**Hand-over note: bank mower, after the visit**

The customer makes grounds-care machines and sells them through dealers to contractors and hire firms. These firms mow road banks, orchards and solar parks, where a rider could roll over. They want a remote-controlled tracked lawn mower, about 300 a year.

What they need:

- **Cut:** 800 mm wide. Height from 25 to 90 mm, set from the handset while working.
- **Ground:** short climbs straight up 45° banks. At least 4 km/h on the level.
- **Endurance:** two hours of average mowing before a stop. There is no mains power on site, and the next shift starts at once.
- **Size ready to work:** at most 1400 mm long and 1300 mm wide, for their trailer bed. At most 760 mm high, to pass under solar tables whose lower edge is at 800 mm.
- **Mass:** at most 320 kg, for their loading ramps.
- **Control:** the operator stands up to 100 m away. A stop button on the machine, or loss of the radio signal, must stop the tracks and cut the power to the blades.
- **Safety:** EN ISO 5395 leaves out remote-controlled mowers, but the customer takes it as the yardstick, so blade tips must stay below 96.5 m/s. Stones and hidden stumps are normal, and one strike must not end the day.
- **Environment:** wet grass, dust, rain, and winter storage in an unheated shed.
- **Service:** hire-firm mechanics with ordinary hand tools. Wheels, blades and other wearing parts must come off without dismantling the frame.

**Price:** dealers want to list it near 9,000 euros, which leaves about 4,000 euros for parts and labour. The customer won't pay for much tooling at this volume.

Processes and suppliers are open.

**Design reasoning**

### What a 45° bank asks

I calculate with 255 kg and a rolling resistance of 0.15. The climb needs 2500 N × (0.707 + 0.106) = 2030 N, or 1017 N a track. At a sprocket pitch radius of 105 mm that is 107 N m a side.

For the cutter I allow a peak of 17 N m per spindle in heavy grass. At 3200 rpm that is 11.4 kW for two spindles, and I take half of it, 5.7 kW, as the average. Deck, engine and cutter together weigh 800 to 900 N; I calculate with 800.

### Where the energy comes from, and where the blades go

| Choice | Option | At the brief's limits | Result |
|---|---|---|---|
| Energy | Lithium battery | 5.7 kW × 2 h = 11.4 kWh; at about 300 euros/kWh, 3,400 of the 4,000 euros | too dear |
| | Lead-acid only | 11.4 kWh at 30 Wh/kg = 380 kg | too heavy |
| | Petrol engine, electric tracks | 8 L tank and two small batteries | chosen |
| Engine | Horizontal shaft, about 450 mm tall | ridge at about 820 mm | too high |
| | Vertical shaft, 313 mm | 684 mm overall | chosen |
| Deck | Ahead of the tracks | 1161 + 663 = 1824 mm long | too long |
| | Between the tracks, one blade | deck 165 mm longer, nearly 1400 mm overall | no margin |
| | Between the tracks, two blades | about 1230 mm | chosen |

The tracks are 150 mm wide. With 230 mm tracks the machine would be 1310 mm wide.

### An engine that rises with the deck

If the engine stayed on the frame, its belts would have to follow 80 mm of lift over 210 mm between shafts. Even with the engine set to the middle of the lift, that is 11° out of line at each end, and a V-belt takes less than 1°. So the engine stands on the deck, and only cables and a fuel hose cross to the frame. A mechanical drive to the tracks would need joints that follow the lift, so the tracks are driven electrically.

At the highest cut the engine's top is 31 mm below the hood. A belt box under the engine would be 67 mm deep and would push it through the hood. The belts therefore lie in a tray under the deck top.

### Two blades without timing

The spindles stand 392 mm apart across the machine and 150 mm apart along it, so 420 mm centre to centre. Each blade circle is at most 412 mm across, which leaves nearly 8 mm between the blades. Play in the housing bolts, bars and bushes can take about 2 mm of that; what the knock of a stone takes is to be tested. Seen from the front, the straight blades overlap by 16 mm.

With the spindles 390 mm apart and the blades 1 mm shorter, the cut would be only 797 mm. Longer blades alone would mend that, but would leave only 4 mm between the circles.

Each bar carries two blades that swing back when they strike a stone. The engine turns at 3600 rpm. Effective pulley diameters of 106 and 119 mm give 3200 rpm at the spindles, so the tips run at 69 m/s.

### Lifting 800 N level

Four bell cranks carry the deck, with a tie bar on each side. A 35 mm tube joins the rear cranks and keeps the sides in step. At the front, the engine is in the way of such a tube.

The worst point is the lowest cut, where the deck's lever is 56 mm. The actuators then slope by 13°, which leaves them a lever of 28 mm: 800 × 56/28 = 1600 N for the two together, without help from the gas springs. Facing down a 45° bank, the deck's lever grows to 88 mm and the force to 2500 N. Each of the two self-locking actuators gives 2500 N. At 8 mm/s the 70 mm stroke takes 9 s.

### Track drive and tension

- **Motor and reducer:** 1000 W at 3000 rpm is 3.2 N m. Through 24:1 at 89% efficiency it gives 68 N m continuously, and 137 N m for short peaks. The reducer is rated at 150 N m.
- **Speed:** 125 rpm × 11 teeth × 60 mm = 5 km/h.
- **Shaft:** on the climb the track pulls about 2.4 kN, 30 mm outside the 25 mm shaft's shoulder. That is 72 N m, or 47 MPa. The supplier must confirm the reducer's bearings for this load, and its keyed shaft for fatigue with the torque added.
- **Tension:** the peak pull is 137/0.105 = 1300 N. The spring pushes the front idler with about 3.3 kN, so 1.65 kN a strand, and the track stays tight. Recoil is limited to 4 mm so that the track cannot jump teeth.
- **Frame:** half the weight acts 122 mm outside the posts, which is 153 N m. On a single 40 × 40 × 2.5 tube that would be 36 MPa at rest. Two such cross tubes and a strut on each side share it.

### Pieces for 300 machines a year

The cost target leads to sawn tube and folded sheet. Only the wheel discs, 2,400 a year of each size, repay moulds.

| Pieces | Material | Process | What it asks of the shape |
|---|---|---|---|
| Frame, sliders, tie bars | S235 tube | sawn, drilled, welded | square or mitred ends |
| Deck, belt tray | S235, 3 mm | laser, bend, weld | straight folds |
| Hood, panels, tank | DC01, 1.5–2 mm | laser, bend | straight folds or flat |
| Cranks, blade bars | S355 plate | laser, drill | flat outlines |
| Blades | 450 HB wear steel, 4 mm | laser, grind | one straight edge |
| Sprockets | C45, 10 mm | laser, harden | flat |
| Spindles, pulleys, hubs, axles | C45 | turning | round |
| Lift bolts | 42CrMo4 | turning | hexagon bar |
| Wheel discs | PA6-GF30 | moulding, bored seats | draft, even walls |
| Flaps | NBR | cut | flat |

Bought parts include the engine, tracks, gearmotors with spring brakes, motor drivers, actuators, alternator, bearings, belts, gas springs, switchgear and radio.

### Leads, hose and the stop circuit

The leads and the hose leave the frame at one bar and have slack for the deck's travel. A bulkhead parts the tank from the batteries.

The stop button is in the supply of all relay coils. Pressing it drops the contactor, closes the track brakes, earths the ignition and shuts off the fuel. Loss of signal does the same through the control board. The antenna is outside the steel body.

### Assembly and service

1. Weld and coat the frame.
2. Fit gearmotors, wheels and tracks. The sliders go back 30 mm to give slack.
3. Pin the rear cranks into the frame. Build the deck with engine and belts on the bench, and lift it in from below.
4. Fit the rest of the lift linkage, the tank and the electrics, then the panels.

Wheel bolts and axles draw outward, because the deck is only 5 mm from the first rollers' bolt ends. Belts go in and out through a hand hole under the engine pulley. Two bolts free each blade bar.

### Check against the brief

| Target | Verdict |
|---|---|
| 800 mm cut | met: straight blades reach 204 mm from their spindles and sweep 392 + 2 × 204 = 800 mm; the gap between their circles is to be tested against the knock of a stone |
| Height 25–90 mm | met, 20–100 mm |
| 45° climb | torque met for short spells, 107 N m at 255 kg and 115 at 275 kg, of 137; grip takes a coefficient of tan 45° = 1, more than rubber lugs can be relied on to give on wet grass, so the tracks need cleats or spikes; grip with these, tipping and engine oil supply to be tested, and the engine's tilt limit asked of its maker |
| 4 km/h | met, 5 km/h |
| Two hours | not shown: about 3 h for the cutter alone at half load and 0.47 L/kWh, but only 2.1 h with the alternator at full output as well; to be tested. On a 45° climb the tank's outlet runs dry with 3 L left, so it needs a pick-up that follows the fuel |
| Length, width, height | met: about 1230 (lowest cut) of 1400, 1150 of 1300, 684 of 760 mm |
| 320 kg | met by estimate: the pieces add up to nearer 275 kg than 255; to be weighed |
| 100 m radio | to be tested |
| Stop functions | provided; to be tested |
| Tip speed | met, 69 of 96.5 m/s |
| EN ISO 5395, stone strikes, weather | missed for want of a blade brake; the front flap ends 40 mm above the blades and must reach below them to hold stones back; the rest to be tested |
| Hand-tool service | met for wheels, belts, blades, sprockets and tracks (with the outer wheel discs off, the slider's 30 mm gives slack enough to lift their guide lugs over the sprocket); not shown for pressed bearings and bushes, whose change has to be worked out |
| 4,000 euros | not costed: quotes, labour and the two disc moulds have to be added up; the petrol engine, lead-acid batteries and sheet-and-tube build serve it |

The model doesn't have the blade brake yet.

Weak spots, all still open:

- At 275 kg the 45° climb takes 115 N m. Continuous torque is enough for only about 20°. The customer must say how long climbs last, so that the motors' heating can be worked out.
- Both spindles at 17 N m plus the alternator ask about 36 N m of the engine, which peaks at 32. It will slow in the heaviest grass. The control board must then slow the tracks, which needs an engine-speed signal that the model lacks.
- The blades have no clutch or brake and run down with the engine. The run-down time must be measured. Anyone who reaches the machine after a stop can still be cut, so before release the flywheel needs a brake that closes whenever the ignition is earthed and halts the blades within the time EN ISO 5395 allows. Whether this engine can be had with one is still to be asked; if not, a brake on the spindles has to be worked out.
- Both motors at rated current draw 90 A and the alternator gives 55 A, so long climbs drain the batteries. Their charge at the start of the next shift has to be worked out; if it falls short, the alternator must grow.

design.py (build123d, millimetres) builds the pieces and their assembly, and ends with product, the parts list, where each made piece names the folder of its shop programs. Its other words: bodies: what moves as one, the first standing still; joins: how the copies of a body hold; joints: a tree, each at 0 in the pose drawn; stops: copies that meet at the end of a range; loops: pins that close a linkage; couples: gears, screws, belts and cables; springs: their two ends; cables: drawn only; order: each copy with the way it comes from, and how far; show: about six seconds of the product at work; yearly: how many are made in a year; spec: the ratings, loads, sizes and flows of such a product; drives: what moves each axis. Part 1 of 5:

FILE: design.py
"""Remote-controlled tracked mower, 800 mm cut. x runs rearward; the left track is at -y."""
import math

from build123d import *


SIDES = (-1, 1)  # left, right


def sin(a): return math.sin(math.radians(a))
def cos(a): return math.cos(math.radians(a))
def tan(a): return math.tan(math.radians(a))


# ---- Frame: welded square tube
TUBE, SMALL_TUBE, WALL, TUBE_R = 40, 30, 2.5, 4
FRAME_Y = 398
POST_Y, INNER_Y = FRAME_Y - TUBE / 2, FRAME_Y - TUBE
FRONT_X, RIDGE_X, MID_X, REAR_X = -510, 23, 175, 526
RIDGE_Z, RAIL_Z, TAIL_BOTTOM = 670, 355, 323
HOOD_SLOPE, TAIL_SLOPE = 13, 10.5
RAIL_TOP = RAIL_Z + TUBE / 2
FRONT_POST_X, REAR_POST_X = FRONT_X + TUBE / 2, REAR_X - TUBE / 2
LOW_TUBE_X, LOW_TUBE_Z = (MID_X, 365), 182
LOW_TOP = LOW_TUBE_Z + TUBE / 2
STRUT_X = 75
PLATE_T, PLATE_TOP = 8, 440

# ---- Running gear: rubber track 150 x 60 x 43
TRACK_Y, TRACK_W, TRACK_T, LINKS = 500, 150, 15, 43  # the gauge lets the 800 mm cut pass between the tracks
LUG_H, LUG_ROW, GUIDE_H, GUIDE_Y = 12, 39, 24, (9, 25)
CORE_D, CORE_SUNK, PITCH_SUNK, GROOVE_W = 14, 3, 7, 16
LUG = [(-8, -22), (2, -23), (5, -8), (15, -6), (15, 4), (4, 6), (-1, 23), (-11, 21), (-6, 0)]
IDLER_R, ROLLER_R, SPROCKET_R, TEETH = 88, 66, 98, 11
WHEEL_SUNK = 0.4  # the wheels press so far into the rubber
TREAD_Z = LUG_H + TRACK_T - WHEEL_SUNK
FRONT_IDLER, REAR_IDLER = (-447, 124), (485, TREAD_Z + IDLER_R)
ROLLERS = [(x, TREAD_Z + ROLLER_R) for x in (-86, 185)]
STATIONS = [FRONT_IDLER, *ROLLERS, REAR_IDLER]
SPROCKET = (270, 322)
BEAM_X, BEAM_Z, BEAM_H, BEAM_WALL = (-112, 515), 107, 70, 3
STUB_X, STUB_H, STUB_WALL = -400, 50, 4  # the beam is shallower under the slider, to clear the guide lugs where no wheel holds the track down
STUB_Z = BEAM_Z + (BEAM_H - STUB_H) / 2
BOX_X, BOX_H = (40, 400), 60
BOX_Z = BEAM_Z + (BEAM_H + BOX_H) / 2
SLEEVE_X, SLEEVE_W, SLEEVE_H, SLEEVE_WALL = (-472, -200), 50, 60, 4
ROD_Z = STUB_Z + (SLEEVE_H + TUBE) / 2
SLIDER_BOX_X, END_PLATE_T = -380, 10
STOP_PIN_X, STOP_PIN_D, RECOIL, TAKE_UP = -300, 12, 4, 15
SET_BACK = 30  # with its nuts run back, the slider goes back so far for the track to be worked on
# The spring gives 3.3 kN as set and 4 kN on the stop: the track is tighter than the motor's peak pull, and the recoil is too short to free the sprocket
SPRING_D, SPRING_WIRE, SPRING_L, SPRING_FREE, SPRING_COILS, SEAT_T = 40, 8, 100, 118, 7, 4
SPRING_X = SLEEVE_X[1] + END_PLATE_T
ROD_END, ROD_L = 60, 280
DISC_Y, DISC_W, DISC_HUB, DISC_WALL, DISC_RIBS = 29, 24, 28, 4, 12
WHEEL_BEARING, SPINDLE_BEARING = (20, 42, 12, 27.2), (25, 52, 15, 33.6)  # 6004 and 6205, sealed on both sides
BEARING_Z = (WHEEL_BEARING[2], DISC_HUB - WHEEL_BEARING[2])  # each disc runs on two bearings, which seat on a rib between these heights
AXLE_HOLE, AXLE_BORE, AXLE_BOLT_L = 25, 10.5, 140  # bolt and axle draw out to the outside, which frees the inner disc beside the deck
CAP_Y = DISC_Y + DISC_HUB
AXLE_END = CAP_Y - 0.4
CAP_D, CAP_T, CAP_SPIGOT, CAP_H, CAP_HOLE, WHEEL_CAP_H = 50, 3, 27, 8, 11.5, 6
GEAR_Y, GEAR_FLANGE, GEAR_BOLTS, SNOUT_D, RATIO = FRAME_Y - PLATE_T, 130, 102, 70, 24
SHAFT_D, KEY_W, KEY_H, KEY_L, DRIVE_KEY_L, KEY_SUNK = 25, 8, 7, 25, 36, 4  # DIN 6885 A 8 x 7
SPROCKET_T, SPROCKET_PCD, HUB_Y, HUB_L, HUB_SPIGOT, HUB_FLANGE = 10, 74, 470, 45, 44, 92
HUB_SEAT = TRACK_Y - SPROCKET_T / 2 - HUB_Y

# ---- Deck and cutter, drawn at the highest cut
CUT_Z, LIFT = 100, 80
DECK_Z, DECK_T, DECK_Y, DECK_FLAT, SHOULDER_Z, SKIRT_Z, DECK_REAR = 255, 3, 415, 330, 212, 95, 125
UNDER_DECK = DECK_Z - DECK_T
RUB_X, RUB_H = (-530, 120), 40  # a strip doubles the lower edge of each skirt
LIP_X, LIP_NOSE_X, LIP_Y = -538, -586, (103, 320)
LIP_LINE = [(LIP_X, DECK_Y), (LIP_X, LIP_Y[1]), (LIP_NOSE_X, LIP_Y[0]), (LIP_NOSE_X, -LIP_Y[0]), (LIP_X, -LIP_Y[1]), (LIP_X, -DECK_Y)]
LIP_TOP, LIP_H, LIP_DROP, LIP_KNEE = 278, 46, 42, 326
FLAP_T, FLAP_BOTTOM, FLAP_SLITS = 5, 140, (-240, -135, -45, 45, 135, 240)
FLAP_BOLTS = [(y, 246 if abs(y) > LIP_KNEE else 266) for y in (-368, -274, -145, 0, 145, 274, 368)]
# The rear wall reaches below the blades like the skirts; the grass leaves by an opening well behind the left blade, under a flap that hangs lower still
DISCHARGE_Y, DISCHARGE_Z, REAR_FLAP_Z, REAR_BOLT_Z, REAR_BOLT_Y = (-370, 20), 170, SKIRT_Z - 5, 203, (-360, -180, 0, 180, 360)
CRANK_AT, ENGINE_PCD, CRANK_D, CRANK_KEY = (-175, 0), 254, 25.4, 6.35
SPINDLES = [(CRANK_AT[0] + s * 75, s * 196) for s in SIDES]
# Each idler rides on a sprung arm. Places and angles are the left arm's, about the crankshaft; the right one is half a turn on
IDLER_PIVOT, IDLER_ARM, IDLER_BAR, IDLER_ARM_T, IDLER_POST_L = (13, -203), 100, 24, 5, 24
IDLER_BACK, IDLER_PIN_D, IDLER_PIN_R, IDLER_PIN_L = 18, 10, 27, 40  # degrees back to free the belt; about as far forward takes up 35 mm of it
SPRING_ARM, SPRING_ARM_TURN, IDLER_PAD_T, IDLER_BOSS_L = (80, 13), -25, 8, 28
# The spring pulls 130 N, which keeps 125 N in the slack side of the belt; 17 N m at the spindle needs 55
PULL_D, PULL_WIRE, PULL_L, PULL_FREE, PULL_COILS, PULL_WAY, HOOK_HOLE, HOOK_EAR = 20, 2.5, 155, 105, 28, 77, 6, 6.5
ALTERNATOR_AT, ALTERNATOR_EARS, ALTERNATOR_SLIDE = (45, -147), 75, 12
TRAY_X, TRAY_Y, TRAY_Z, TRAY_FOOT = (-330, 96), 275, 185, 28
TRAY_FLOOR = TRAY_Z + DECK_T
TRAY_RIB_Y, TRAY_RIB_H, TRAY_RIB_T = 135, 35, 5  # each spindle stands between a rib and an end wall
TRAY_BOLTS = [(x, y) for x in (TRAY_X[0] - 18, TRAY_X[1] + 18) for y in (-245, 0, 245)]
WELD_NUT_HOLE = 10.5  # DIN 929 M8
HAND_HOLE, TRAY_COVER, TRAY_COVER_BOLTS = (220, 132), (290, 164), [(sx * 127, sy * 32) for sx in SIDES for sy in SIDES]
BELT_W, BELT_H, BELT_SUNK, V_ANGLE, V_DEPTH = 13, 8, 3, 19, 12  # A section
GROOVE_Z, RIM_W = (205, 221, 237), 18
PULLEY_Z = GROOVE_Z[0] - RIM_W / 2
ENGINE_PULLEY_D, BLADE_PULLEY_D, ALTERNATOR_PULLEY_D, IDLER_D, PULLEY_HUB = 112, 125, 66, 70, 45
ENGINE_PULLEY_Z, PULLEY_TOP = 174, GROOVE_Z[2] + RIM_W / 2
BLADE_PULLEY_L = GROOVE_Z[1] + RIM_W / 2 - PULLEY_Z
BLADE_R, BLADE_W, BLADE_T, BLADE_PIVOT, BEVEL, BEVEL_L, BLADE_LAND = 206, 45, 4, 122, 25, 55, 0.3
BLADE_L = round(math.sqrt((BLADE_R - BLADE_PIVOT) ** 2 - (BLADE_W / 2) ** 2))  # its corners stay inside BLADE_R as it swings
BAR_Z, BAR_T, BAR_BOLTS, PILOT_D, BLADE_BUSH_D = CUT_Z + BLADE_T + 1, 8, 48, 20, 20
SPINDLE_Z, SPINDLE_FLANGE, HOUSING_Z, HOUSING_LIP, HOUSING_PCD = BAR_Z + BAR_T, 12, 127, 4, 88
LOW_BEARING_Z, TOP_BEARING_Z = HOUSING_Z + HOUSING_LIP, TRAY_Z - SPINDLE_BEARING[2]
SPACER_L = TOP_BEARING_Z - LOW_BEARING_Z - SPINDLE_BEARING[2]
SPINDLE_TOP = PULLEY_Z + BLADE_PULLEY_L - 1
INSPECTION_AT, INSPECTION, INSPECTION_HOLE = [(CRANK_AT[0] + s * 60, s * 200) for s in SIDES], (186, 130), (140, 100)  # over the blade pulleys
INSPECTION_SCREWS = [(s * 83, s * 30) for s in SIDES]
GUARD_W, GUARD_L, GUARD_H, GUARD_FOOT = 200, 90, 130, 22
GUARD_SCREWS = [(sx * 28, sy * (GUARD_W / 2 + 14)) for sx in SIDES for sy in SIDES]
# The tail pipe blows forward under the front tube, clear of frame, hood and flap
PIPE_D, PIPE_WALL, PIPE_AT, PIPE_DIP, PIPE_BEND, PIPE_R, PIPE_LEG = 28, 1.5, (-234, -145, 68), 20, 25, 56, 40

# ---- Lift: four bell cranks, two tie bars, two actuators
PIVOT_X, BOSS_D, BOSS_L = (-385, 0), 28, 50
PIVOT_Z = RAIL_TOP + BOSS_D / 2
UP_ARM, DECK_ARM, ARM_RISE, CRANK_R, CRANK_T, CRANK_Y = 87, 88, 8, 18, 10, 338
ARM = (DECK_ARM * cos(ARM_RISE), DECK_ARM * sin(ARM_RISE))
SWING = ARM_RISE + math.degrees(math.asin((LIFT - ARM[1]) / DECK_ARM))
TIE_Z, TIE_Y, TIE_END = PIVOT_Z + UP_ARM, CRANK_Y + 1 + SMALL_TUBE / 2, 20
HANGER_Y, HANGER_Z = CRANK_Y - CRANK_T - 1 - SMALL_TUBE / 2, PIVOT_Z + ARM[1]
FOOT_L, FOOT_W = 70, 44
PIN_D, PIN_HEX, PIN_HEAD, PIN_THREAD, PIN_PLAIN, BUSH_D = 18, 22, 8, 27, 8.5, 22
CROSS_AT, CROSS_D, CROSS_WALL = (32, 38), 35, 3  # a tube between the rear cranks keeps the two actuators in step
EAR_L, EAR_T, EAR_GAP = 40, 4, 16
ACTUATOR_Z, ACTUATOR_X = TIE_Z + SMALL_TUBE / 2 + EAR_L, (-143, MID_X - TUBE / 2 - EAR_L)
ACTUATOR_L = ACTUATOR_X[1] - ACTUATOR_X[0]
STROKE = ACTUATOR_L - math.hypot(ACTUATOR_L - UP_ARM * sin(SWING), UP_ARM * (1 - cos(SWING)))
LUG_L, GAS_FACE, GAS_EYE, GAS_TUBE, GAS_LONG = 20, TIE_Y + SMALL_TUBE / 2 + 2, 19, 135, 272
LIFT_GAS = ((-47, RAIL_TOP + LUG_L), (-299, TIE_Z))
GAS_BOSS_D, GAS_BOSS_L = 14, 15
# The hood's gas spring always lifts: it carries the hood from about 30 degrees up, and takes over half its weight as it shuts
HOOD_GAS_FACE, HOOD_GAS_AT, HOOD_LUG_AT, HOOD_LUG_BASE = INNER_Y - GAS_BOSS_L, (-63, -29), -237, 90
BUFFER, BUFFER_AT = (50, 25, 3), -480  # the shut hood lies on two rubber buffers, clear of the roof rails
CATCH_D, CATCH_H, CATCH_STUD = 31, 6, 11  # a pot magnet beside the right buffer holds the hood shut against its gas spring

# ---- Body
PANEL_T, HOOD_T = 1.5, 2
HOOD_Y, HOOD_CORNER, HOOD_TIP, HOOD_GAP, HOOD_FLANGE = FRAME_Y + 4, -549, -614, -3, 16
SLOT_X, SLOT_W, SLOTS, SHORT_SLOT = -458, 9, [(-238, -176), (-171, -77), (-72, 72), (77, 171), (176, 238)], (-481, 84)
GRILLE_X, GRILLE_L, GRILLE_W, GRILLE_H, GRILLE_BASE, GRILLE_BAR, RIBS, RIB_T = -231, 246, 264, 16, 4, 18, 18, 5
GRILLE_SCREWS = [(s * (GRILLE_L - GRILLE_BAR) / 2, k * 112) for s in SIDES for k in (-1, 0, 1)]
WINDOW_L, WINDOW_W, WINDOW_Y = 200, 100, 58
STIFFENER_X = (-400, -50)
HINGE_Y, HINGE_W, HINGE_UP, LEAF_T, HINGE_STUDS = 192, 48, 8, 7, [(24, -14), (24, 14)]
NOSE_X, NOSE_Y, NOSE_Z = -554, 364, 345
NOSE_ANGLE = math.degrees(math.atan2(FRONT_X - NOSE_X, NOSE_Y))
LAMP_Y, LAMP_Z, LAMP_W, LAMP_H, LAMP_STUDS = 257, 467, 146, 34, 88
TAIL_Z, COVER_Y, COVER_DROP = 578, INNER_Y - 1, 22
COVER_FLANGE_X, COVER_FLANGE = (50, 390), 18
RIDGE_TUBE_AT, SOCKET_HOLE, COVER_SCREWS = HINGE_STUDS[0][0], 14, (-335, 0, 335)  # the hinges are bolted through the cover into the ridge tube
TAIL_TUBE_H = 20  # flat, so that the batteries pass under it with 25 mm over their posts
TAIL_TUBE_Z = TAIL_Z - PANEL_T - TAIL_TUBE_H / 2
REAR_TOP, REAR_FLANGE = TAIL_Z - COVER_DROP - 1, 25  # the rear panel ends under the cover's drip edge and pulls straight off
HATCH_AT, HATCH_L, HATCH_Y, HATCH_OPEN_Y = 282, 210, 310, 275
MAGNETS = [(sx * 70, sy * 293) for sx in SIDES for sy in SIDES]
PANEL_SCREW_AT, PANEL_SCREW_UP, MID_SCREW_Z, LOW_SCREW_Z = (102, 226, 350), 8, 465, 345
ARCH_AT, ARCH_R, PANEL_FRONT = (288, 421), 97, (72, 445)
VENT_X, VENT_Z, VENT_L, VENT_W, VENT_PITCH, VENTS = 443, 478, 80, 7, 15, 6
ISOLATOR_AT, ISOLATOR_HOLE = (356, 545), 24.5
BUTTON_Z, BUTTON_Y, BUTTON_HOLE = 528, (-300, -150, -75, 0, 75, 150), 22.5
REAR_SCREW_Z, REAR_SCREW_Y = (TAIL_BOTTOM + 20, REAR_TOP - 20), (-210, 210)
TRANSMITTER_AT, TRANSMITTER_TURN = (473, -2), 8

# ---- Inside the rear compartment
SHELF_X, SHELF_T, SHELF_H = 351, 3, 30
SHELF_Z = TAIL_BOTTOM + SHELF_T
BATTERY, TERMINAL, POST_D = (165, 197, 170), (-62, 72), 18
BATTERY_X, BATTERY_Y = (SHELF_X + REAR_X) / 2, BATTERY[1] / 2 + 1
BATTERY_PLAY, PAD = 2, (36, 20, 3)  # foam pads take up the batteries' tolerance
CLAMP_Y, CLAMP_T, CLAMP_W, CLAMP_DROP = 216, 3, 40, 30
BATTERY_TOP = SHELF_Z + BATTERY[2]
BELLY_T, BELLY_Y, BELLY_SCREW_Y, BELLY_WALL = 2, 350, 330, 70
DRIVER_AT, DRIVER, DRIVER_SCREWS = (270, 210), (110, 160, 44), [(sx * 35, sy * 88) for sx in SIDES for sy in SIDES]
BULKHEAD_Z, BULKHEAD_END, BULKHEAD_Y, BULKHEAD_NOTCH = (TAIL_BOTTOM + 8, 548), (432, TAIL_Z - 3), 325, 512
BULKHEAD_SLOPE = math.degrees(math.atan2(BULKHEAD_END[1] - PANEL_T - BULKHEAD_Z[1], BULKHEAD_END[0] - SHELF_X))
GROMMET_D, BULKHEAD_GROMMETS, SHELF_GROMMETS = 40, [(-335, 378), (262, 412)], [(385, s * 226) for s in SIDES]
CASE_AT, CASE, CASE_WALL, CASE_LID = (-308, 476), (160, 120, 58), 3, 4
CASE_SCREWS = [(sx * 44, sy * 40) for sx in SIDES for sy in SIDES]
LID_SCREWS = [(sx * (CASE[0] / 2 - 7), sy * (CASE[1] / 2 - 7)) for sx in SIDES for sy in SIDES]
BOARD, BOARD_UP = (130, 100, 1.6), 12
BOARD_HOLES = [(x, sy * 44) for x in (-59, 0, 59) for sy in SIDES]
GLAND_PITCH, GLAND_L, GLAND_Z = 22, 18, (28, 46)
GLANDS = {name: ((k - 2.5) * GLAND_PITCH, z) for z, row in zip(GLAND_Z, (("left lamp", "right lamp", "antenna", "switchgear", "minus", "plus"),
                                                                         ("engine", "panel", "stop", "lift", "left driver", "right driver")))
          for k, name in enumerate(row)}
PLUGS = {"lamps": (-44, -35), "switchgear": (17, -35), "supply": (44, -35), "receiver": (-54, 18),
         "engine": (-54, -18), "panel": (-33, -18), "stop": (-11, -18), "lift": (11, -18), "drivers": (44, -18)}
FUSE_AT, SOLENOID_AT, CONTACTOR_AT, BRANCH_AT, FOOT_SCREWS = (385, 298), (435, 298), (490, 298), (428, 368), 38
EARTH_AT, LIFT_CONTROL_AT = (440, -298), (490, -298)
LOOM_Z, LOOM_T, LOOM_W, LOOM_H, LOOM_Y = 365, 3, 30, 20, (190, -45, 115, -275, 150)  # screws for the starter, earth, alternator and engine leads, and the fuel hose
CLIP_ARM, CLIP_T, LAMP_CLIP_X = 13, 2, (-95, -340)
RIVET_NUT = {5: (7, 4, 10), 8: (11, 5, 14)}  # hole, and the depths at which the thread starts and ends
TANK_X, TANK_Y, TANK_H, TANK_T, TANK_BOLT_Y = (MID_X + TUBE / 2, 345), 217, 132, 2, 140
TANK_TOP = ACTUATOR_Z + TUBE / 2 + TANK_T
TONGUE_Y, TONGUE_BOLT, TONGUE_END = TANK_BOLT_Y + 20, 21, 33  # the rear tongue's bolts and end lie so far up the bulkhead's slope
NECK_X, NECK_D, NECK_H, OUTLET_AT = 275, 48, 20, (225, 70)
WELL_D, WELL_H, DRAIN_AT, DRAIN_D, DRAIN_WALL, DRAIN_END = 120, 15, (NECK_X, -44), 10, 1, LOW_TOP - 15
DRAIN_L = TANK_TOP - DRAIN_END


# ---- Places
def roof(x):
    """Height of the hood's underside before the ridge, and of the roof rails' top behind it."""
    return RIDGE_Z - abs(x - RIDGE_X) * tan(HOOD_SLOPE if x < RIDGE_X else TAIL_SLOPE)


def facing(at, way, x_dir=(1, 0, 0)):
    """A place whose z points that way."""
    return Plane(origin=at, x_dir=x_dir, z_dir=way).location


def outward(x, y, z, s):
    """A place on side s whose z points away from the middle."""
    return facing((x, s * y, z), (0, s, 0))


def inward(x, y, z, s):
    return facing((x, s * y, z), (0, -s, 0))


def downward(x, y, z):
    return facing((x, y, z), (0, 0, -1))


def rearward(x, y, z, s=1):
    return facing((x, y, z), (s, 0, 0), (0, s, 0))


def sideways(x, y, z, angle=0):
    """A place in a side view: x rises by angle, z points to the left."""
    return facing((x, y, z), (0, -1, 0), (cos(angle), 0, sin(angle)))


def across(x, z, half, lean=0):
    """A place for a cross tube: x runs from left to right, z points up."""
    return facing((x, -half, z), (sin(lean), 0, cos(lean)), (0, 1, 0))


def spot(place, x=0, y=0, z=0):
    return tuple((place * Pos(x, y, z)).position)


def ring(d, count, start=45):
    return [(d / 2 * cos(start + k * 360 / count), d / 2 * sin(start + k * 360 / count)) for k in range(count)]


def on_lip(y, z, out=0):
    """A place on the front lip whose z points forward, square to its facet."""
    share = min(max((abs(y) - LIP_Y[0]) / (LIP_Y[1] - LIP_Y[0]), 0), 1)
    lean = math.copysign((LIP_X - LIP_NOSE_X) / (LIP_Y[1] - LIP_Y[0]), y) if 0 < share < 1 else 0
    return facing((LIP_NOSE_X + share * (LIP_X - LIP_NOSE_X), y, z), (-1, lean, 0), (0, 0, 1)) * Pos(0, 0, out)


def on_nose(y, z):
    """A place on the inside of the nose whose z points rearward and whose y is up."""
    a = math.copysign(NOSE_ANGLE, y)
    return facing((NOSE_X + y * tan(a), y, z), (cos(a), -sin(a), 0), (sin(a), cos(a), 0))


RIDGE = Pos(RIDGE_X, 0, RIDGE_Z)
HOOD = RIDGE * Rot(0, -HOOD_SLOPE, 0)  # the hood's underside
COVER = RIDGE * Rot(0, HOOD_SLOPE, 0)  # the top of the rear cover's slope
BULKHEAD_TOP = Pos(SHELF_X, 0, BULKHEAD_Z[1]) * Rot(0, -BULKHEAD_SLOPE, 0) * Pos(0, 0, PANEL_T)
TANK_NUT_AT = [Pos(MID_X, s * TANK_BOLT_Y, TANK_TOP - TANK_T) for s in SIDES] + [BULKHEAD_TOP * Pos(TONGUE_BOLT, s * TANK_BOLT_Y) for s in SIDES]
ROOF_FRONT_X = FRONT_X + TUBE
ROOF_FRONT_Z = roof(ROOF_FRONT_X) - (TUBE / 2 + BUFFER[2]) / cos(HOOD_SLOPE)
ROOF_REAR_Z = RIDGE_Z - TUBE / 2 / cos(TAIL_SLOPE)
CORNER_MITRE = (90 - TAIL_SLOPE) / 2
STRUT_RISE = RAIL_Z - TUBE / 2 - LOW_TOP
STRUT_ANGLE = math.degrees(math.atan2(TRACK_Y - POST_Y, STRUT_RISE))
HOOD_GAS = (spot(HOOD, HOOD_GAS_AT[0], 0, HOOD_GAS_AT[1])[::2], spot(HOOD, HOOD_LUG_AT, 0, -LUG_L)[::2])
GAS_ARMS = [math.dist(end, (RIDGE_X, RIDGE_Z + HINGE_UP)) for end in HOOD_GAS]
GAS_SPREAD = [math.degrees(math.acos((GAS_ARMS[0] ** 2 + GAS_ARMS[1] ** 2 - long ** 2) / (2 * GAS_ARMS[0] * GAS_ARMS[1])))
              for long in (math.dist(*HOOD_GAS), GAS_LONG)]
HOOD_OPEN = GAS_SPREAD[1] - GAS_SPREAD[0]
PANEL_SCREWS = [*(spot(sideways(RIDGE_X, 0, ROOF_REAR_Z, -TAIL_SLOPE), x, PANEL_SCREW_UP)[::2] for x in PANEL_SCREW_AT), (MID_X, MID_SCREW_Z),
                (REAR_POST_X, LOW_SCREW_Z)]
TRACK_WHEELS = [(*FRONT_IDLER, IDLER_R - WHEEL_SUNK), (*ROLLERS[0], ROLLER_R - WHEEL_SUNK), (*REAR_IDLER, IDLER_R - WHEEL_SUNK), (*SPROCKET, SPROCKET_R)]


# ---- Loops round wheels: tracks and belts
def wraps(wheels, more=0):
    """For a loop that runs anticlockwise round wheels (x, y, r; r < 0 presses on its back): each wheel with the angles at which the loop meets and leaves it."""
    leave = []
    for (x0, y0, r0), (x1, y1, r1) in zip(wheels, wheels[1:] + wheels[:1]):
        leave.append(math.degrees(math.atan2(y1 - y0, x1 - x0) - math.acos((r0 - r1) / math.hypot(x1 - x0, y1 - y0))))
    return [(x, y, r + more, a, a + math.copysign(1, r) * (math.copysign(1, r) * (b - a) % 360)) for (x, y, r), a, b in zip(wheels, leave[-1:] + leave, leave)]


def loop(wheels, more=0):
    """The closed line that lies so much outside the wheels."""
    arcs = [[(x + r * cos(t), y + r * sin(t)) for t in (a, (a + b) / 2, b)] for x, y, r, a, b in wraps(wheels, more)]
    with BuildLine() as line:
        for arc, following in zip(arcs, arcs[1:] + arcs[:1]):
            ThreePointArc(*arc)
            Line(arc[2], following[0])
    return line.wire()


def link_places(shift=0):
    """A place on the track's inner face at each link: x along the track, z outward."""
    pitch_line, (x, y, r, a, b) = loop(TRACK_WHEELS, PITCH_SUNK), wraps(TRACK_WHEELS, PITCH_SUNK)[-1]
    first = pitch_line.param_at_point((x + r * cos((a + b) / 2), y + r * sin((a + b) / 2)))
    places = []
    for k in range(LINKS):
        u = (first + (k + shift) / LINKS) % 1
        along = pitch_line.tangent_at(u)
        places.append(facing(pitch_line.position_at(u), (along.Y, -along.X, 0), -along) * Pos(0, 0, -PITCH_SUNK))
    return places


SPROCKET_TURN = sum(wraps(TRACK_WHEELS)[-1][3:]) / 2
BLADE_BELT = [(0, 0, ENGINE_PULLEY_D / 2 - BELT_SUNK), (SPINDLES[0][0] - CRANK_AT[0], SPINDLES[0][1], BLADE_PULLEY_D / 2 - BELT_SUNK),
              (IDLER_PIVOT[0], IDLER_PIVOT[1] + IDLER_ARM, -IDLER_D / 2 - BELT_SUNK)]
ALTERNATOR_BELT = [BLADE_BELT[0], (ALTERNATOR_AT[0] - CRANK_AT[0], ALTERNATOR_AT[1], ALTERNATOR_PULLEY_D / 2 - BELT_SUNK)]


# ---- Features that many pieces share
def round_bar(d, z0, z1, at=((0, 0),), mode=Mode.ADD):
    with Locations(*[(x, y, (z0 + z1) / 2) for x, y in at]):
        Cylinder(d / 2, abs(z1 - z0), mode=mode)


def bore(d, z0, z1, at=((0, 0),)):
    round_bar(d, z0, z1, at, Mode.SUBTRACT)


def block(xs, ys, zs, mode=Mode.ADD):
    with Locations((sum(xs) / 2, sum(ys) / 2, sum(zs) / 2)):
        Box(*(abs(b - a) for a, b in (xs, ys, zs)), mode=mode)


def turned(outside, inside=None):
    """Half section of a round piece from its outer and inner profiles, (diameter, z) with z rising."""
    inside = inside or [(0, outside[0][1]), (0, outside[-1][1])]
    with BuildSketch(Plane.XZ) as half:
        Polygon(*[(d / 2, z) for d, z in outside + inside[::-1]], align=None)
    return half.sketch


def chamfered(d, z0, z1, c=0.5):
    """Profile of a plain diameter with both ends chamfered; c < 0 for a bore."""
    return [(d - 2 * c, z0), (d, z0 + abs(c)), (d, z1 - abs(c)), (d - 2 * c, z1)]


END_THREAD, END_DRILL, END_DEPTH = 21, 8.5, 27  # M10 in a shaft's end


def end_tap(z, way=1):
    """Inner profile of the M10 hole in the end of a shaft, from the drill's point to the mouth at z."""
    return [(d, z - way * deep) for d, deep in [(0, END_DEPTH + END_DRILL / 2 / tan(59)), (END_DRILL, END_DEPTH), (END_DRILL, END_THREAD), (10, END_THREAD),
                                                (10, 0)]]


def beside(points, t):
    """The line that lies t to the left of a line of straights."""
    normals = [Vector(a[1] - b[1], b[0] - a[0]).normalized() for a, b in zip(points, points[1:])]
    shifts = [(m + n) * (t / (1 + m.dot(n))) for m, n in zip(normals[:1] + normals, normals + normals[-1:])]
    return [(p[0] + v.X, p[1] + v.Y) for p, v in zip(points, shifts)]


def folded(points, t, plane=Plane.XY, r=None):
    """Section of a folded sheet that lies to the left of the points, with bends of inside radius r (one thickness)."""
    other, r = beside(points, t), r or t
    with BuildSketch(plane) as section:
        Polygon(*points, *other[::-1], align=None)
        for a, b, c, twin in zip(points, points[1:], points[2:], other[1:]):
            left = (b[0] - a[0]) * (c[1] - b[1]) > (b[1] - a[1]) * (c[0] - b[0])
            for corner, radius in ((b, r + t * left), (twin, r + t * (not left))):
                fillet(section.vertices().sort_by_distance((*corner, 0))[0], radius)
    return section.sketch


def outline(points, plane=Plane.XY, r=0):
    with BuildSketch(plane) as shape:
        area = sum(a[0] * b[1] - a[1] * b[0] for a, b in zip(points, points[1:] + points[:1]))
        Polygon(*(points if area > 0 else points[::-1]), align=None)
        if r:
            fillet(shape.vertices(), r)
    return shape.sketch


def both_halves(points):
    """An outline that is symmetric about its second axis, from one half."""
    return points + [(-u, v) for u, v in points[::-1]]


def sleeve(d, hole, length, c=0.3):
    with BuildPart() as p:
        revolve(turned(chamfered(d, 0, length, c), chamfered(hole, 0, length, -c)), Axis.Z)
    return p.part


def tube(length, start=0, end=0, w=TUBE, h=TUBE, wall=WALL, r=TUBE_R):
    """Box tube along x, w along y and h along z, with its ends mitred about z."""
    with BuildPart() as p:
        with BuildSketch(Plane.YZ.offset(-w)):
            RectangleRounded(w, h, r)
            RectangleRounded(w - 2 * wall, h - 2 * wall, r - wall, mode=Mode.SUBTRACT)
        extrude(amount=length + 2 * w)
        split(bisect_by=Plane((0, 0, 0), z_dir=(1, -tan(start), 0)), keep=Keep.TOP)
        split(bisect_by=Plane((length, 0, 0), z_dir=(1, -tan(end), 0)), keep=Keep.BOTTOM)
    return p.part


def hat(length, width, height, foot, t, ends=True):
    """A folded tray, floor on z = 0, with two walls across x that end in feet, and two plain end walls."""
    a, b = length / 2, width / 2
    with BuildPart() as p:
        extrude(folded([(-a - foot, height - t), (-a, height - t), (-a, 0), (a, 0), (a, height - t), (a + foot, height - t)], t, Plane.XZ),
                amount=b - 2 * t * ends, both=True)
        if ends:
            extrude(folded([(-b, height - t), (-b, 0), (b, 0), (b, height - t)], t, Plane.YZ), amount=a - 3 * t, both=True)
    return p.part


# ---- Frame
TUBES = {  # the sawn lengths, as tube() takes them
    "front post": dict(length=roof(FRONT_POST_X) - BUFFER[2] / cos(HOOD_SLOPE) - RAIL_Z + TUBE / 2, end=-HOOD_SLOPE),
    "mid post": dict(length=roof(MID_X) - TUBE / cos(TAIL_SLOPE) - LOW_TOP, end=TAIL_SLOPE),
    "rear post": dict(length=roof(REAR_POST_X) - TUBE / 2 / cos(TAIL_SLOPE) - TAIL_BOTTOM, end=-CORNER_MITRE),
    "side rail": dict(length=MID_X - TUBE / 2 - ROOF_FRONT_X),
    "front roof rail": dict(length=(RIDGE_X - ROOF_FRONT_X) / cos(HOOD_SLOPE), start=HOOD_SLOPE, end=HOOD_SLOPE),
    "rear roof rail": dict(length=(REAR_POST_X - RIDGE_X) / cos(TAIL_SLOPE), start=-TAIL_SLOPE, end=CORNER_MITRE),
    "cross tube": dict(length=2 * INNER_Y),
    "cover tube": dict(length=2 * INNER_Y, w=TAIL_TUBE_H, wall=2, r=3),
    "low tube": dict(length=2 * TRACK_Y - TUBE),
    "strut": dict(length=STRUT_RISE / cos(STRUT_ANGLE), start=-STRUT_ANGLE, end=-STRUT_ANGLE, w=SMALL_TUBE, h=SMALL_TUBE),
    "track beam": dict(length=BEAM_X[1] - BEAM_X[0], w=BEAM_H, wall=BEAM_WALL, r=5),
    "beam stub": dict(length=BEAM_X[0] - END_PLATE_T - STUB_X, w=STUB_H, wall=STUB_WALL, r=8),
    "beam box": dict(length=BOX_X[1] - BOX_X[0], w=BOX_H),
    "slider sleeve": dict(length=SLEEVE_X[1] - SLEEVE_X[0], w=SLEEVE_H, h=SLEEVE_W, wall=SLEEVE_WALL, r=8),
    "slider box": dict(length=SLEEVE_X[1] - SLIDER_BOX_X),
    "tie bar": dict(length=PIVOT_X[1] - PIVOT_X[0] + 2 * TIE_END, w=SMALL_TUBE, h=SMALL_TUBE),
    "hanger post": dict(length=HANGER_Z + TIE_END - DECK_Z - EAR_T, w=SMALL_TUBE, h=SMALL_TUBE),
}
HOLES = {  # places (x, y) of the holes along z in them
    "mid post": [(MID_SCREW_Z - LOW_TOP, 0)],
    "rear post": [(LOW_SCREW_Z - TAIL_BOTTOM, 0)],
    "rear roof rail": [(x, PANEL_SCREW_UP) for x in PANEL_SCREW_AT],
    "cover tube": [(INNER_Y + y, 0) for y in COVER_SCREWS],
    "tank tube": [(INNER_Y + s * TANK_BOLT_Y, 0) for s in SIDES],
    "ridge tube": [(INNER_Y + s * HINGE_Y + y, 0) for s in SIDES for x, y in HINGE_STUDS],
    "low tube": [(TRACK_Y - TUBE / 2 + s * BELLY_SCREW_Y, 0) for s in SIDES],
    "beam axles": [(x - BEAM_X[0], z - BEAM_Z) for x, z in STATIONS[1:]],
    "stop pin": [(STOP_PIN_X - STUB_X, 0)],
    "sleeve axle": [(FRONT_IDLER[0] - SLEEVE_X[0], FRONT_IDLER[1] - STUB_Z)],
    "sleeve slot": [(STOP_PIN_X - SLEEVE_X[0] + shift, 0) for shift in (-SET_BACK, TAKE_UP)],
    "tie pins": [(x - PIVOT_X[0] + TIE_END, 0) for x in PIVOT_X],
    "tie stud": [(LIFT_GAS[1][0] - PIVOT_X[0] + TIE_END, 0)],
    "hanger post": [(HANGER_Z - DECK_Z - EAR_T, 0)],
}
BENEATH = {  # places x of the holes in their -y wall
    "front roof rail": [TUBES["front roof rail"]["length"] + (TUBE / 2 + BUFFER[2]) * tan(HOOD_SLOPE) + x for x in LAMP_CLIP_X],
    "rear post": [z - TAIL_BOTTOM for z in REAR_SCREW_Z],
}
PIN_SLOT, NUT_HOLE = STOP_PIN_D + 0.5, RIVET_NUT[5][0]


def bore_beneath(name):
    with Locations(*[facing((x, -TUBE / 2, 0), (0, 1, 0)) for x in BENEATH[name]]):
        bore(NUT_HOLE, 0, WALL)


def make_front_post():
    return tube(**TUBES["front post"])


def make_side_rail():
    return tube(**TUBES["side rail"])


def make_front_roof_rail():
    with BuildPart() as p:
        add(tube(**TUBES["front roof rail"]))
        bore_beneath("front roof rail")
    return p.part


def make_front_tube():
    return tube(**TUBES["cross tube"])


def make_strut():
    return tube(**TUBES["strut"])


def make_beam_box():
    return tube(**TUBES["beam box"])


def make_slider_box():
    return tube(**TUBES["slider box"])


def make_mid_post():
    with BuildPart() as p:
        add(tube(**TUBES["mid post"]))
        bore(NUT_HOLE, -TUBE, TUBE, HOLES["mid post"])  # in both walls, so that one piece serves either side
    return p.part


def make_rear_post():
    with BuildPart() as p:
        add(tube(**TUBES["rear post"]))
        bore(NUT_HOLE, -TUBE, TUBE, HOLES["rear post"])
        bore_beneath("rear post")
    return p.part


def make_rear_roof_rail():
    with BuildPart() as p:
        add(tube(**TUBES["rear roof rail"]))
        bore(NUT_HOLE, -TUBE, TUBE, HOLES["rear roof rail"])
    return p.part


def make_cover_tube():
    with BuildPart() as p:
        add(tube(**TUBES["cover tube"]))
        bore(NUT_HOLE, 0, TUBE, HOLES["cover tube"])
    return p.part


def make_ridge_tube():
    """Carries the hinges; a socket reaches their nuts through its lower wall."""
    with BuildPart() as p:
        add(tube(**TUBES["cross tube"]))
        bore(5.5, 0, TUBE, HOLES["ridge tube"])
        bore(SOCKET_HOLE, -TUBE, 0, HOLES["ridge tube"])
    return p.part


def make_loom_bar():
    """Holds the leads and the fuel hose where they leave the frame for the moving deck."""
    with BuildPart() as p:
        extrude(folded([(LOOM_W / 2, 0), (-LOOM_W / 2, 0), (-LOOM_W / 2, -LOOM_H)], LOOM_T, Plane.XZ), amount=INNER_Y, both=True)
        bore(NUT_HOLE, -LOOM_T, 0, [(LOOM_T, y) for y in LOOM_Y])
    return p.part


def make_tank_tube():
    with BuildPart() as p:
        add(tube(**TUBES["cross tube"]))
        bore(RIVET_NUT[8][0], 0, TUBE, HOLES["tank tube"])
    return p.part


def make_low_tube():
    with BuildPart() as p:
        add(tube(**TUBES["low tube"]))
        bore(NUT_HOLE, 0, TUBE, HOLES["low tube"])
    return p.part


def make_track_beam():
    with BuildPart() as p:
        add(tube(**TUBES["track beam"]))
        bore(AXLE_HOLE, -TUBE, TUBE, HOLES["beam axles"])
    return p.part


def make_beam_end():
    """Closes the track beam and carries its stub."""
    with BuildPart() as p:
        with BuildSketch():
            RectangleRounded(TUBE, BEAM_H, TUBE_R)
        extrude(amount=END_PLATE_T)
    return p.part


def make_beam_stub():
    with BuildPart() as p:
        add(tube(**TUBES["beam stub"]))
        bore(STOP_PIN_D, -TUBE, TUBE, HOLES["stop pin"])
    return p.part


def make_slider_sleeve():
    with BuildPart() as p:
        add(tube(**TUBES["slider sleeve"]))
        bore(AXLE_HOLE, -SLEEVE_W, SLEEVE_W, HOLES["sleeve axle"])
        first, last = HOLES["sleeve slot"]
        with BuildSketch():
            with Locations(((first[0] + last[0]) / 2, 0)):
                SlotOverall(last[0] - first[0] + STOP_PIN_D, PIN_SLOT)
        extrude(amount=SLEEVE_W, both=True, mode=Mode.SUBTRACT)
    return p.part


def make_abutment():
    """Closes the beam box and takes the M16 tension rod."""
    with BuildPart() as p:
        with BuildSketch():
            with Locations((0, BOX_Z - ROD_Z)):
                RectangleRounded(TUBE, BOX_H, TUBE_R)
            Circle(16 / 2, mode=Mode.SUBTRACT)
        extrude(amount=END_PLATE_T)
    return p.part


def make_spring_plate():
    """Closes the slider's box; the spring bears on it."""
    with BuildPart() as p:
        with BuildSketch():
            RectangleRounded(TUBE, TUBE, TUBE_R)
            Circle(18 / 2, mode=Mode.SUBTRACT)
        extrude(amount=END_PLATE_T)
    return p.part


def make_drive_plate():
    front, back = MID_X + TUBE / 2, REAR_X - TUBE
    corners = [(front, LOW_TOP), (LOW_TUBE_X[1] + TUBE / 2, LOW_TOP), (back, TAIL_BOTTOM - 10), (back, PLATE_TOP - 30), (back - 90, PLATE_TOP - 30),
               (back - 120, PLATE_TOP), (front, PLATE_TOP)]
    with BuildPart() as p:
        extrude(outline([(x - SPROCKET[0], z - SPROCKET[1]) for x, z in corners]), amount=PLATE_T / 2, both=True)
        bore(SNOUT_D + 0.5, -PLATE_T, PLATE_T)
        bore(11, -PLATE_T, PLATE_T, ring(GEAR_BOLTS * math.sqrt(2), 4))
    return p.part


def around(centre, offsets):
    return [(centre[0] + x, centre[1] + y) for x, y in offsets]


SWITCHGEAR_SCREWS = [at for unit in (CONTACTOR_AT, SOLENOID_AT, FUSE_AT, EARTH_AT, LIFT_CONTROL_AT)
                     for at in around(unit, [(0, s * FOOT_SCREWS) for s in SIDES])]
SWITCHGEAR_SCREWS += around(BRANCH_AT, [(s * FOOT_SCREWS, 0) for s in SIDES])
CLAMP_RODS = [(BATTERY_X, s * CLAMP_Y) for s in SIDES]


def make_battery_shelf():
    """A channel that is also the frame's rear cross member."""
    with BuildPart() as p:
        extrude(folded([(SHELF_X, SHELF_H), (SHELF_X, 0), (REAR_X, 0), (REAR_X, SHELF_H)], SHELF_T, Plane.XZ), amount=GEAR_Y, both=True)
        for s in SIDES:
            block((REAR_X - TUBE, REAR_X), (s * INNER_Y, s * FRAME_Y), (0, SHELF_H), Mode.SUBTRACT)
        bore(6, 0, SHELF_T, CLAMP_RODS)
        bore(NUT_HOLE, 0, SHELF_T, SWITCHGEAR_SCREWS)
        bore(GROMMET_D, 0, SHELF_T, SHELF_GROMMETS)
        with Locations(*[rearward(REAR_X, y, REAR_SCREW_Z[0] - TAIL_BOTTOM) for y in REAR_SCREW_Y]):
            bore(NUT_HOLE, -SHELF_T, 0)
    return p.part


def make_bulkhead():
    """Parts the tank from the batteries and switchgear. Its top slopes up under the hatch's rear edge, so what comes in by the hatch runs off forward."""
    low, knee = BULKHEAD_Z
    with BuildPart() as p:
        extrude(folded([(SHELF_X, low), (SHELF_X, knee), (BULKHEAD_END[0], BULKHEAD_END[1] - PANEL_T)], PANEL_T, Plane.XZ), amount=BULKHEAD_Y, both=True)
        for s, top in zip(SIDES, (knee - 5, BULKHEAD_NOTCH)):  # the right wing passes under the isolator
            block((SHELF_X - PANEL_T, SHELF_X), (s * BULKHEAD_Y, s * GEAR_Y), (low, top))
        with Locations(rearward(SHELF_X, 0, 0)):
            bore(GROMMET_D, -PANEL_T, 0, BULKHEAD_GROMMETS)
            bore(5.5, -PANEL_T, 0, around(CASE_AT, CASE_SCREWS))
        with Locations(*TANK_NUT_AT[2:]):
            bore(RIVET_NUT[8][0], -PANEL_T, 0)
    return p.part


BELLY_SCREWS = [(x, s * BELLY_SCREW_Y) for x in LOW_TUBE_X for s in SIDES]
DRIVER_NUTS = [at for s in SIDES for at in around((DRIVER_AT[0], s * DRIVER_AT[1]), DRIVER_SCREWS)]


def make_belly_plate():
    """Guards the gearmotors from below and cools their drivers; its front wall keeps the deck's spray off them."""
    front, back = LOW_TUBE_X[0] - 18, LOW_TUBE_X[1] + 15
    with BuildPart() as p:
        extrude(folded([(front, BELLY_WALL), (front, 0), (back, 0)], BELLY_T, Plane.XZ), amount=BELLY_Y, both=True)
        bore(DRAIN_D + 6, 0, BELLY_T, [DRAIN_AT])
        bore(5.5, 0, BELLY_T, BELLY_SCREWS)
        bore(NUT_HOLE, 0, BELLY_T, DRIVER_NUTS)
    return p.part


BOSSES = {"pivot": (BOSS_D, BUSH_D, BOSS_L), "idler": (BOSS_D, BUSH_D, IDLER_BOSS_L), "axle": (AXLE_HOLE - 0.2, WHEEL_BEARING[0], 2 * DISC_Y)}


def make_pivot_boss():
    return sleeve(*BOSSES["pivot"], 0.5)


def eye_plate(length, r, hole):
    """A lug that stands on y = 0, with its hole at y = length."""
    with BuildPart() as p:
        with BuildSketch():
            Rectangle(2 * r, length, align=(Align.CENTER, Align.MIN))
            with Locations((0, length)):
                Circle(r)
                Circle(hole / 2, mode=Mode.SUBTRACT)
        extrude(amount=EAR_T / 2, both=True)
    return p.part


def make_actuator_ear():
    return eye_plate(EAR_L, 13, 8.3)


def make_gas_lug():
    """Takes a gas spring's shoulder screw, or the stud of the hood's magnet."""
    return eye_plate(LUG_L, 11, 6.2)


def make_hood_lug():
    """Its long foot spreads the gas spring's thrust along the hood."""
    with BuildPart() as p:
        extrude(outline(both_halves([(HOOD_LUG_BASE / 2, 0), (HOOD_LUG_BASE / 2, 5), (7, LUG_L + 11)])), amount=EAR_T / 2, both=True)
        bore(6.2, -EAR_T, EAR_T, [(0, LUG_L)])
    return p.part


GAS_BOSS_OUT = chamfered(GAS_BOSS_D, 0, GAS_BOSS_L)


def make_gas_boss():
    """Tapped M6 for a gas spring's shoulder screw."""
    with BuildPart() as p:
        revolve(turned(GAS_BOSS_OUT), Axis.Z)
        bore(6, 0, GAS_BOSS_L)
    return p.part


# ---- Running gear
AXLE_OUT = chamfered(WHEEL_BEARING[0] - 0.04, -AXLE_END, AXLE_END, 1)
WHEEL_SPACER = (26, WHEEL_BEARING[0] + 0.25, BEARING_Z[1] - BEARING_Z[0])


def make_axle():
    """Hollow for the bolt that clamps caps, inner rings and spacers against the boss."""
    with BuildPart() as p:
        revolve(turned(AXLE_OUT), Axis.Z)
        bore(AXLE_BORE, -AXLE_END, AXLE_END)
    return p.part


def make_axle_boss():
    return sleeve(*BOSSES["axle"])


def make_wheel_spacer():
    return sleeve(*WHEEL_SPACER)


def cap_profile(high):
    return [(CAP_SPIGOT - 1, 0), (CAP_SPIGOT, 0.5), (CAP_SPIGOT, high - CAP_T), (CAP_D, high - CAP_T), (CAP_D, high - 0.5), (CAP_D - 1, high)]


def cap(high, hole):
    with BuildPart() as p:
        revolve(turned(cap_profile(high)), Axis.Z)
        bore(hole, 0, high)
    return p.part


def make_shaft_cap():
    return cap(CAP_H, CAP_HOLE)


def make_wheel_cap():
    return cap(WHEEL_CAP_H, AXLE_BORE)


DISC_BOSS, DISC_EYE, DISC_DRAFT, DISC_SEAT = 36, 37, 1, WHEEL_BEARING[1] - 0.08


def disc_seat(stock=0):
    """Profile of a disc's bore: a seat from each end, and the rib between them."""
    seat, floor = DISC_SEAT - 2 * stock, DISC_SEAT - 2 * stock - 2 * BEARING_Z[0] * tan(DISC_DRAFT) * bool(stock)
    half = [(seat + 1.2, 0), (seat, 1), (floor, BEARING_Z[0] - stock), (DISC_EYE - 2 * stock, BEARING_Z[0] - stock)]
    return half + [(d, DISC_HUB - z) for d, z in half[::-1]]


def disc(r, stock=0):
    """A moulded wheel disc, closed on the outside and ribbed on the inside; stock is left in the bearing seats for boring."""
    w, lean, seat, web = DISC_WALL, tan(DISC_DRAFT), DISC_SEAT / 2, DISC_W - 5
    face = [(r, 0), (r - (DISC_W - 1.5) * lean, DISC_W - 1.5), (r - 2, DISC_W), (r - 12, DISC_W), (r - 15, web), (DISC_BOSS + 2, web),
            (DISC_BOSS, DISC_HUB - 1), (DISC_BOSS - 1, DISC_HUB)]
    hub = [(d / 2, z) for d, z in disc_seat(stock)[::-1]] + [(seat + 3.6, 0), (seat + 4.1, DISC_HUB - w)]
    back = [(DISC_BOSS - 3.5, DISC_HUB - w), (DISC_BOSS - 1.5, web - w), (r - 13, web - w), (r - 10, DISC_W - w), (r - w - (DISC_W - w) * lean, DISC_W - w),
            (r - w + 0.4, 0)]
    with BuildPart() as p:
        revolve(outline(face + hub + back, Plane.XZ), Axis.Z)
        rib = outline([(-1.2, 0), (1.2, 0), (1.2 + DISC_W * lean, DISC_W), (-1.2 - DISC_W * lean, DISC_W)], Plane.YZ)
        side = outline([(seat + 2, 2), (r - 2.5, 2), (r - 2.5, DISC_W - 2), (r - 11, DISC_W - 2), (r - 14, web - 2), (DISC_BOSS, web - 2),
                        (DISC_BOSS - 2, DISC_W), (DISC_BOSS - 2, DISC_HUB - 2), (seat + 2, DISC_HUB - 2)], Plane.XZ)
        with BuildPart(mode=Mode.PRIVATE) as one:
            extrude(rib, amount=r, dir=(1, 0, 0))
            extrude(side, amount=3, both=True, mode=Mode.INTERSECT)
        with PolarLocations(0, DISC_RIBS):
            add(one.part)
    return p.part


def make_idler_disc():
    return disc(IDLER_R)


def make_roller_disc():
    return disc(ROLLER_R)

def make_sprocket():
    """Eleven gaps take the track's round cores."""
    core_r, gap = SPROCKET_R + CORE_SUNK, CORE_D / 2 + 1
    with BuildPart() as p:
        with BuildSketch():
            Circle(SPROCKET_R + PITCH_SUNK - 1)
            with BuildSketch(mode=Mode.PRIVATE) as notch:
                with BuildLine():
                    a, b = [(-gap * sin(35), s * gap * cos(35)) for s in SIDES]
                    ThreePointArc(a, (-gap, 0), b)
                    Polyline(b, (b[0] + 20 * cos(35), b[1] + 20 * sin(35)), (a[0] + 20 * cos(35), a[1] - 20 * sin(35)), a)
                make_face()
            with PolarLocations(core_r + 1, TEETH):
                add(notch.sketch, mode=Mode.SUBTRACT)
            with PolarLocations(64, 6):
                SlotOverall(42, 22, rotation=90, mode=Mode.SUBTRACT)
        extrude(amount=SPROCKET_T)
        bore(HUB_SPIGOT + 0.3, 0, SPROCKET_T)
        bore(9, 0, SPROCKET_T, ring(SPROCKET_PCD, 4))
    return p.part


KEYWAY_TO = SHAFT_D / 2 + KEY_H - KEY_SUNK + 0.3


def keyway(z0, z1, w=KEY_W, to=KEYWAY_TO):
    block((0, to), (-w / 2, w / 2), (z0, z1), Mode.SUBTRACT)


HUB_OUT = [(HUB_SPIGOT - 1, 0), (HUB_SPIGOT, 0.5), (HUB_SPIGOT, HUB_SEAT - 10), *chamfered(HUB_FLANGE, HUB_SEAT - 10, HUB_SEAT), (HUB_SPIGOT, HUB_SEAT),
           (HUB_SPIGOT, HUB_L - 1), (HUB_SPIGOT - 2, HUB_L)]
HUB_IN = chamfered(SHAFT_D, 0, HUB_L, -0.5)


def make_sprocket_hub():
    with BuildPart() as p:
        revolve(turned(HUB_OUT, HUB_IN), Axis.Z)
        keyway(0, HUB_L)
        bore(8, 0, HUB_L, ring(SPROCKET_PCD, 4))
    return p.part


SEAT_SPIGOT, SEAT_L = SPRING_D - 2 * SPRING_WIRE - 1, SEAT_T + SPRING_L - RECOIL
SEAT_OUT = [*chamfered(SPRING_D, 0, SEAT_T), (SEAT_SPIGOT, SEAT_T), (SEAT_SPIGOT, SEAT_L - 0.5), (SEAT_SPIGOT - 1, SEAT_L)]


def make_spring_seat():
    """Its spigot runs through the spring and stops the recoil; it moves with the nuts, so the recoil stays the same as the track is taken up."""
    with BuildPart() as p:
        revolve(turned(SEAT_OUT), Axis.Z)
        bore(16.5, 0, SEAT_L)
    return p.part


def make_tension_spring():
    with BuildPart() as p:
        round_bar(SPRING_D, 0, SPRING_L)
        bore(SPRING_D - 2 * SPRING_WIRE, 0, SPRING_L)
    return p.part


def make_track():
    """Bought: a rubber belt on steel cores, with two staggered rows of tread lugs and two rows of guide lugs."""
    with BuildPart() as lug:
        extrude(outline(LUG, Plane.XY.offset(TRACK_T + LUG_H)), amount=LUG_H + 8, dir=(0, 0, -1), taper=-12)
    with BuildPart() as core:
        with BuildSketch(Plane.XZ):
            with Locations((0, CORE_SUNK)):
                Circle(CORE_D / 2)
        extrude(amount=GUIDE_Y[0] + 1, both=True)
        for s in SIDES:
            with BuildSketch(Plane.XY.offset(4)):
                with Locations((0, s * sum(GUIDE_Y) / 2)):
                    Rectangle(32, GUIDE_Y[1] - GUIDE_Y[0])
            with BuildSketch(Plane.XY.offset(-GUIDE_H)):
                with Locations((0, s * sum(GUIDE_Y) / 2)):
                    Rectangle(16, GUIDE_Y[1] - GUIDE_Y[0] - 6)
            loft()
    with BuildPart() as p:
        half = [(PITCH_SUNK + 1, GROOVE_W / 2), (0, GROOVE_W / 2), (0, DISC_Y + DISC_W), (7, TRACK_W / 2), (TRACK_T - 2, TRACK_W / 2),
                (TRACK_T, TRACK_W / 2 - 6), (TRACK_T, 12), (TRACK_T + 2, 10)]
        path = loop(TRACK_WHEELS)
        along = path.tangent_at(0)
        start = Plane(path.position_at(0), (along.Y, -along.X, 0), -along)
        sweep(outline(half + [(u, -v) for u, v in half[::-1]], start), path)
        links, between = link_places(), link_places(0.5)
        add([place * core.part for place in links] + [place * Pos(0, LUG_ROW) * lug.part
                                                      for place in links] + [place * Rot(0, 0, 180) * Pos(0, LUG_ROW) * lug.part for place in between])
        extrude(Face(loop(TRACK_WHEELS, TRACK_T + LUG_H)), amount=TRACK_W, both=True, mode=Mode.INTERSECT)
    return p.part


# ---- Deck and cutter
DECK_SECTION = [(DECK_Y, SKIRT_Z), (DECK_Y, SHOULDER_Z), (DECK_FLAT, DECK_Z), (-DECK_FLAT, DECK_Z), (-DECK_Y, SHOULDER_Z), (-DECK_Y, SKIRT_Z)]
ENGINE_BOLTS = around(CRANK_AT, ring(ENGINE_PCD, 4))
ALTERNATOR_BOLTS = around(ALTERNATOR_AT, [(0, s * ALTERNATOR_EARS) for s in SIDES])
DECK_NUTS = [at for centre in INSPECTION_AT for at in around(centre, INSPECTION_SCREWS)] + around(ALTERNATOR_AT, GUARD_SCREWS)
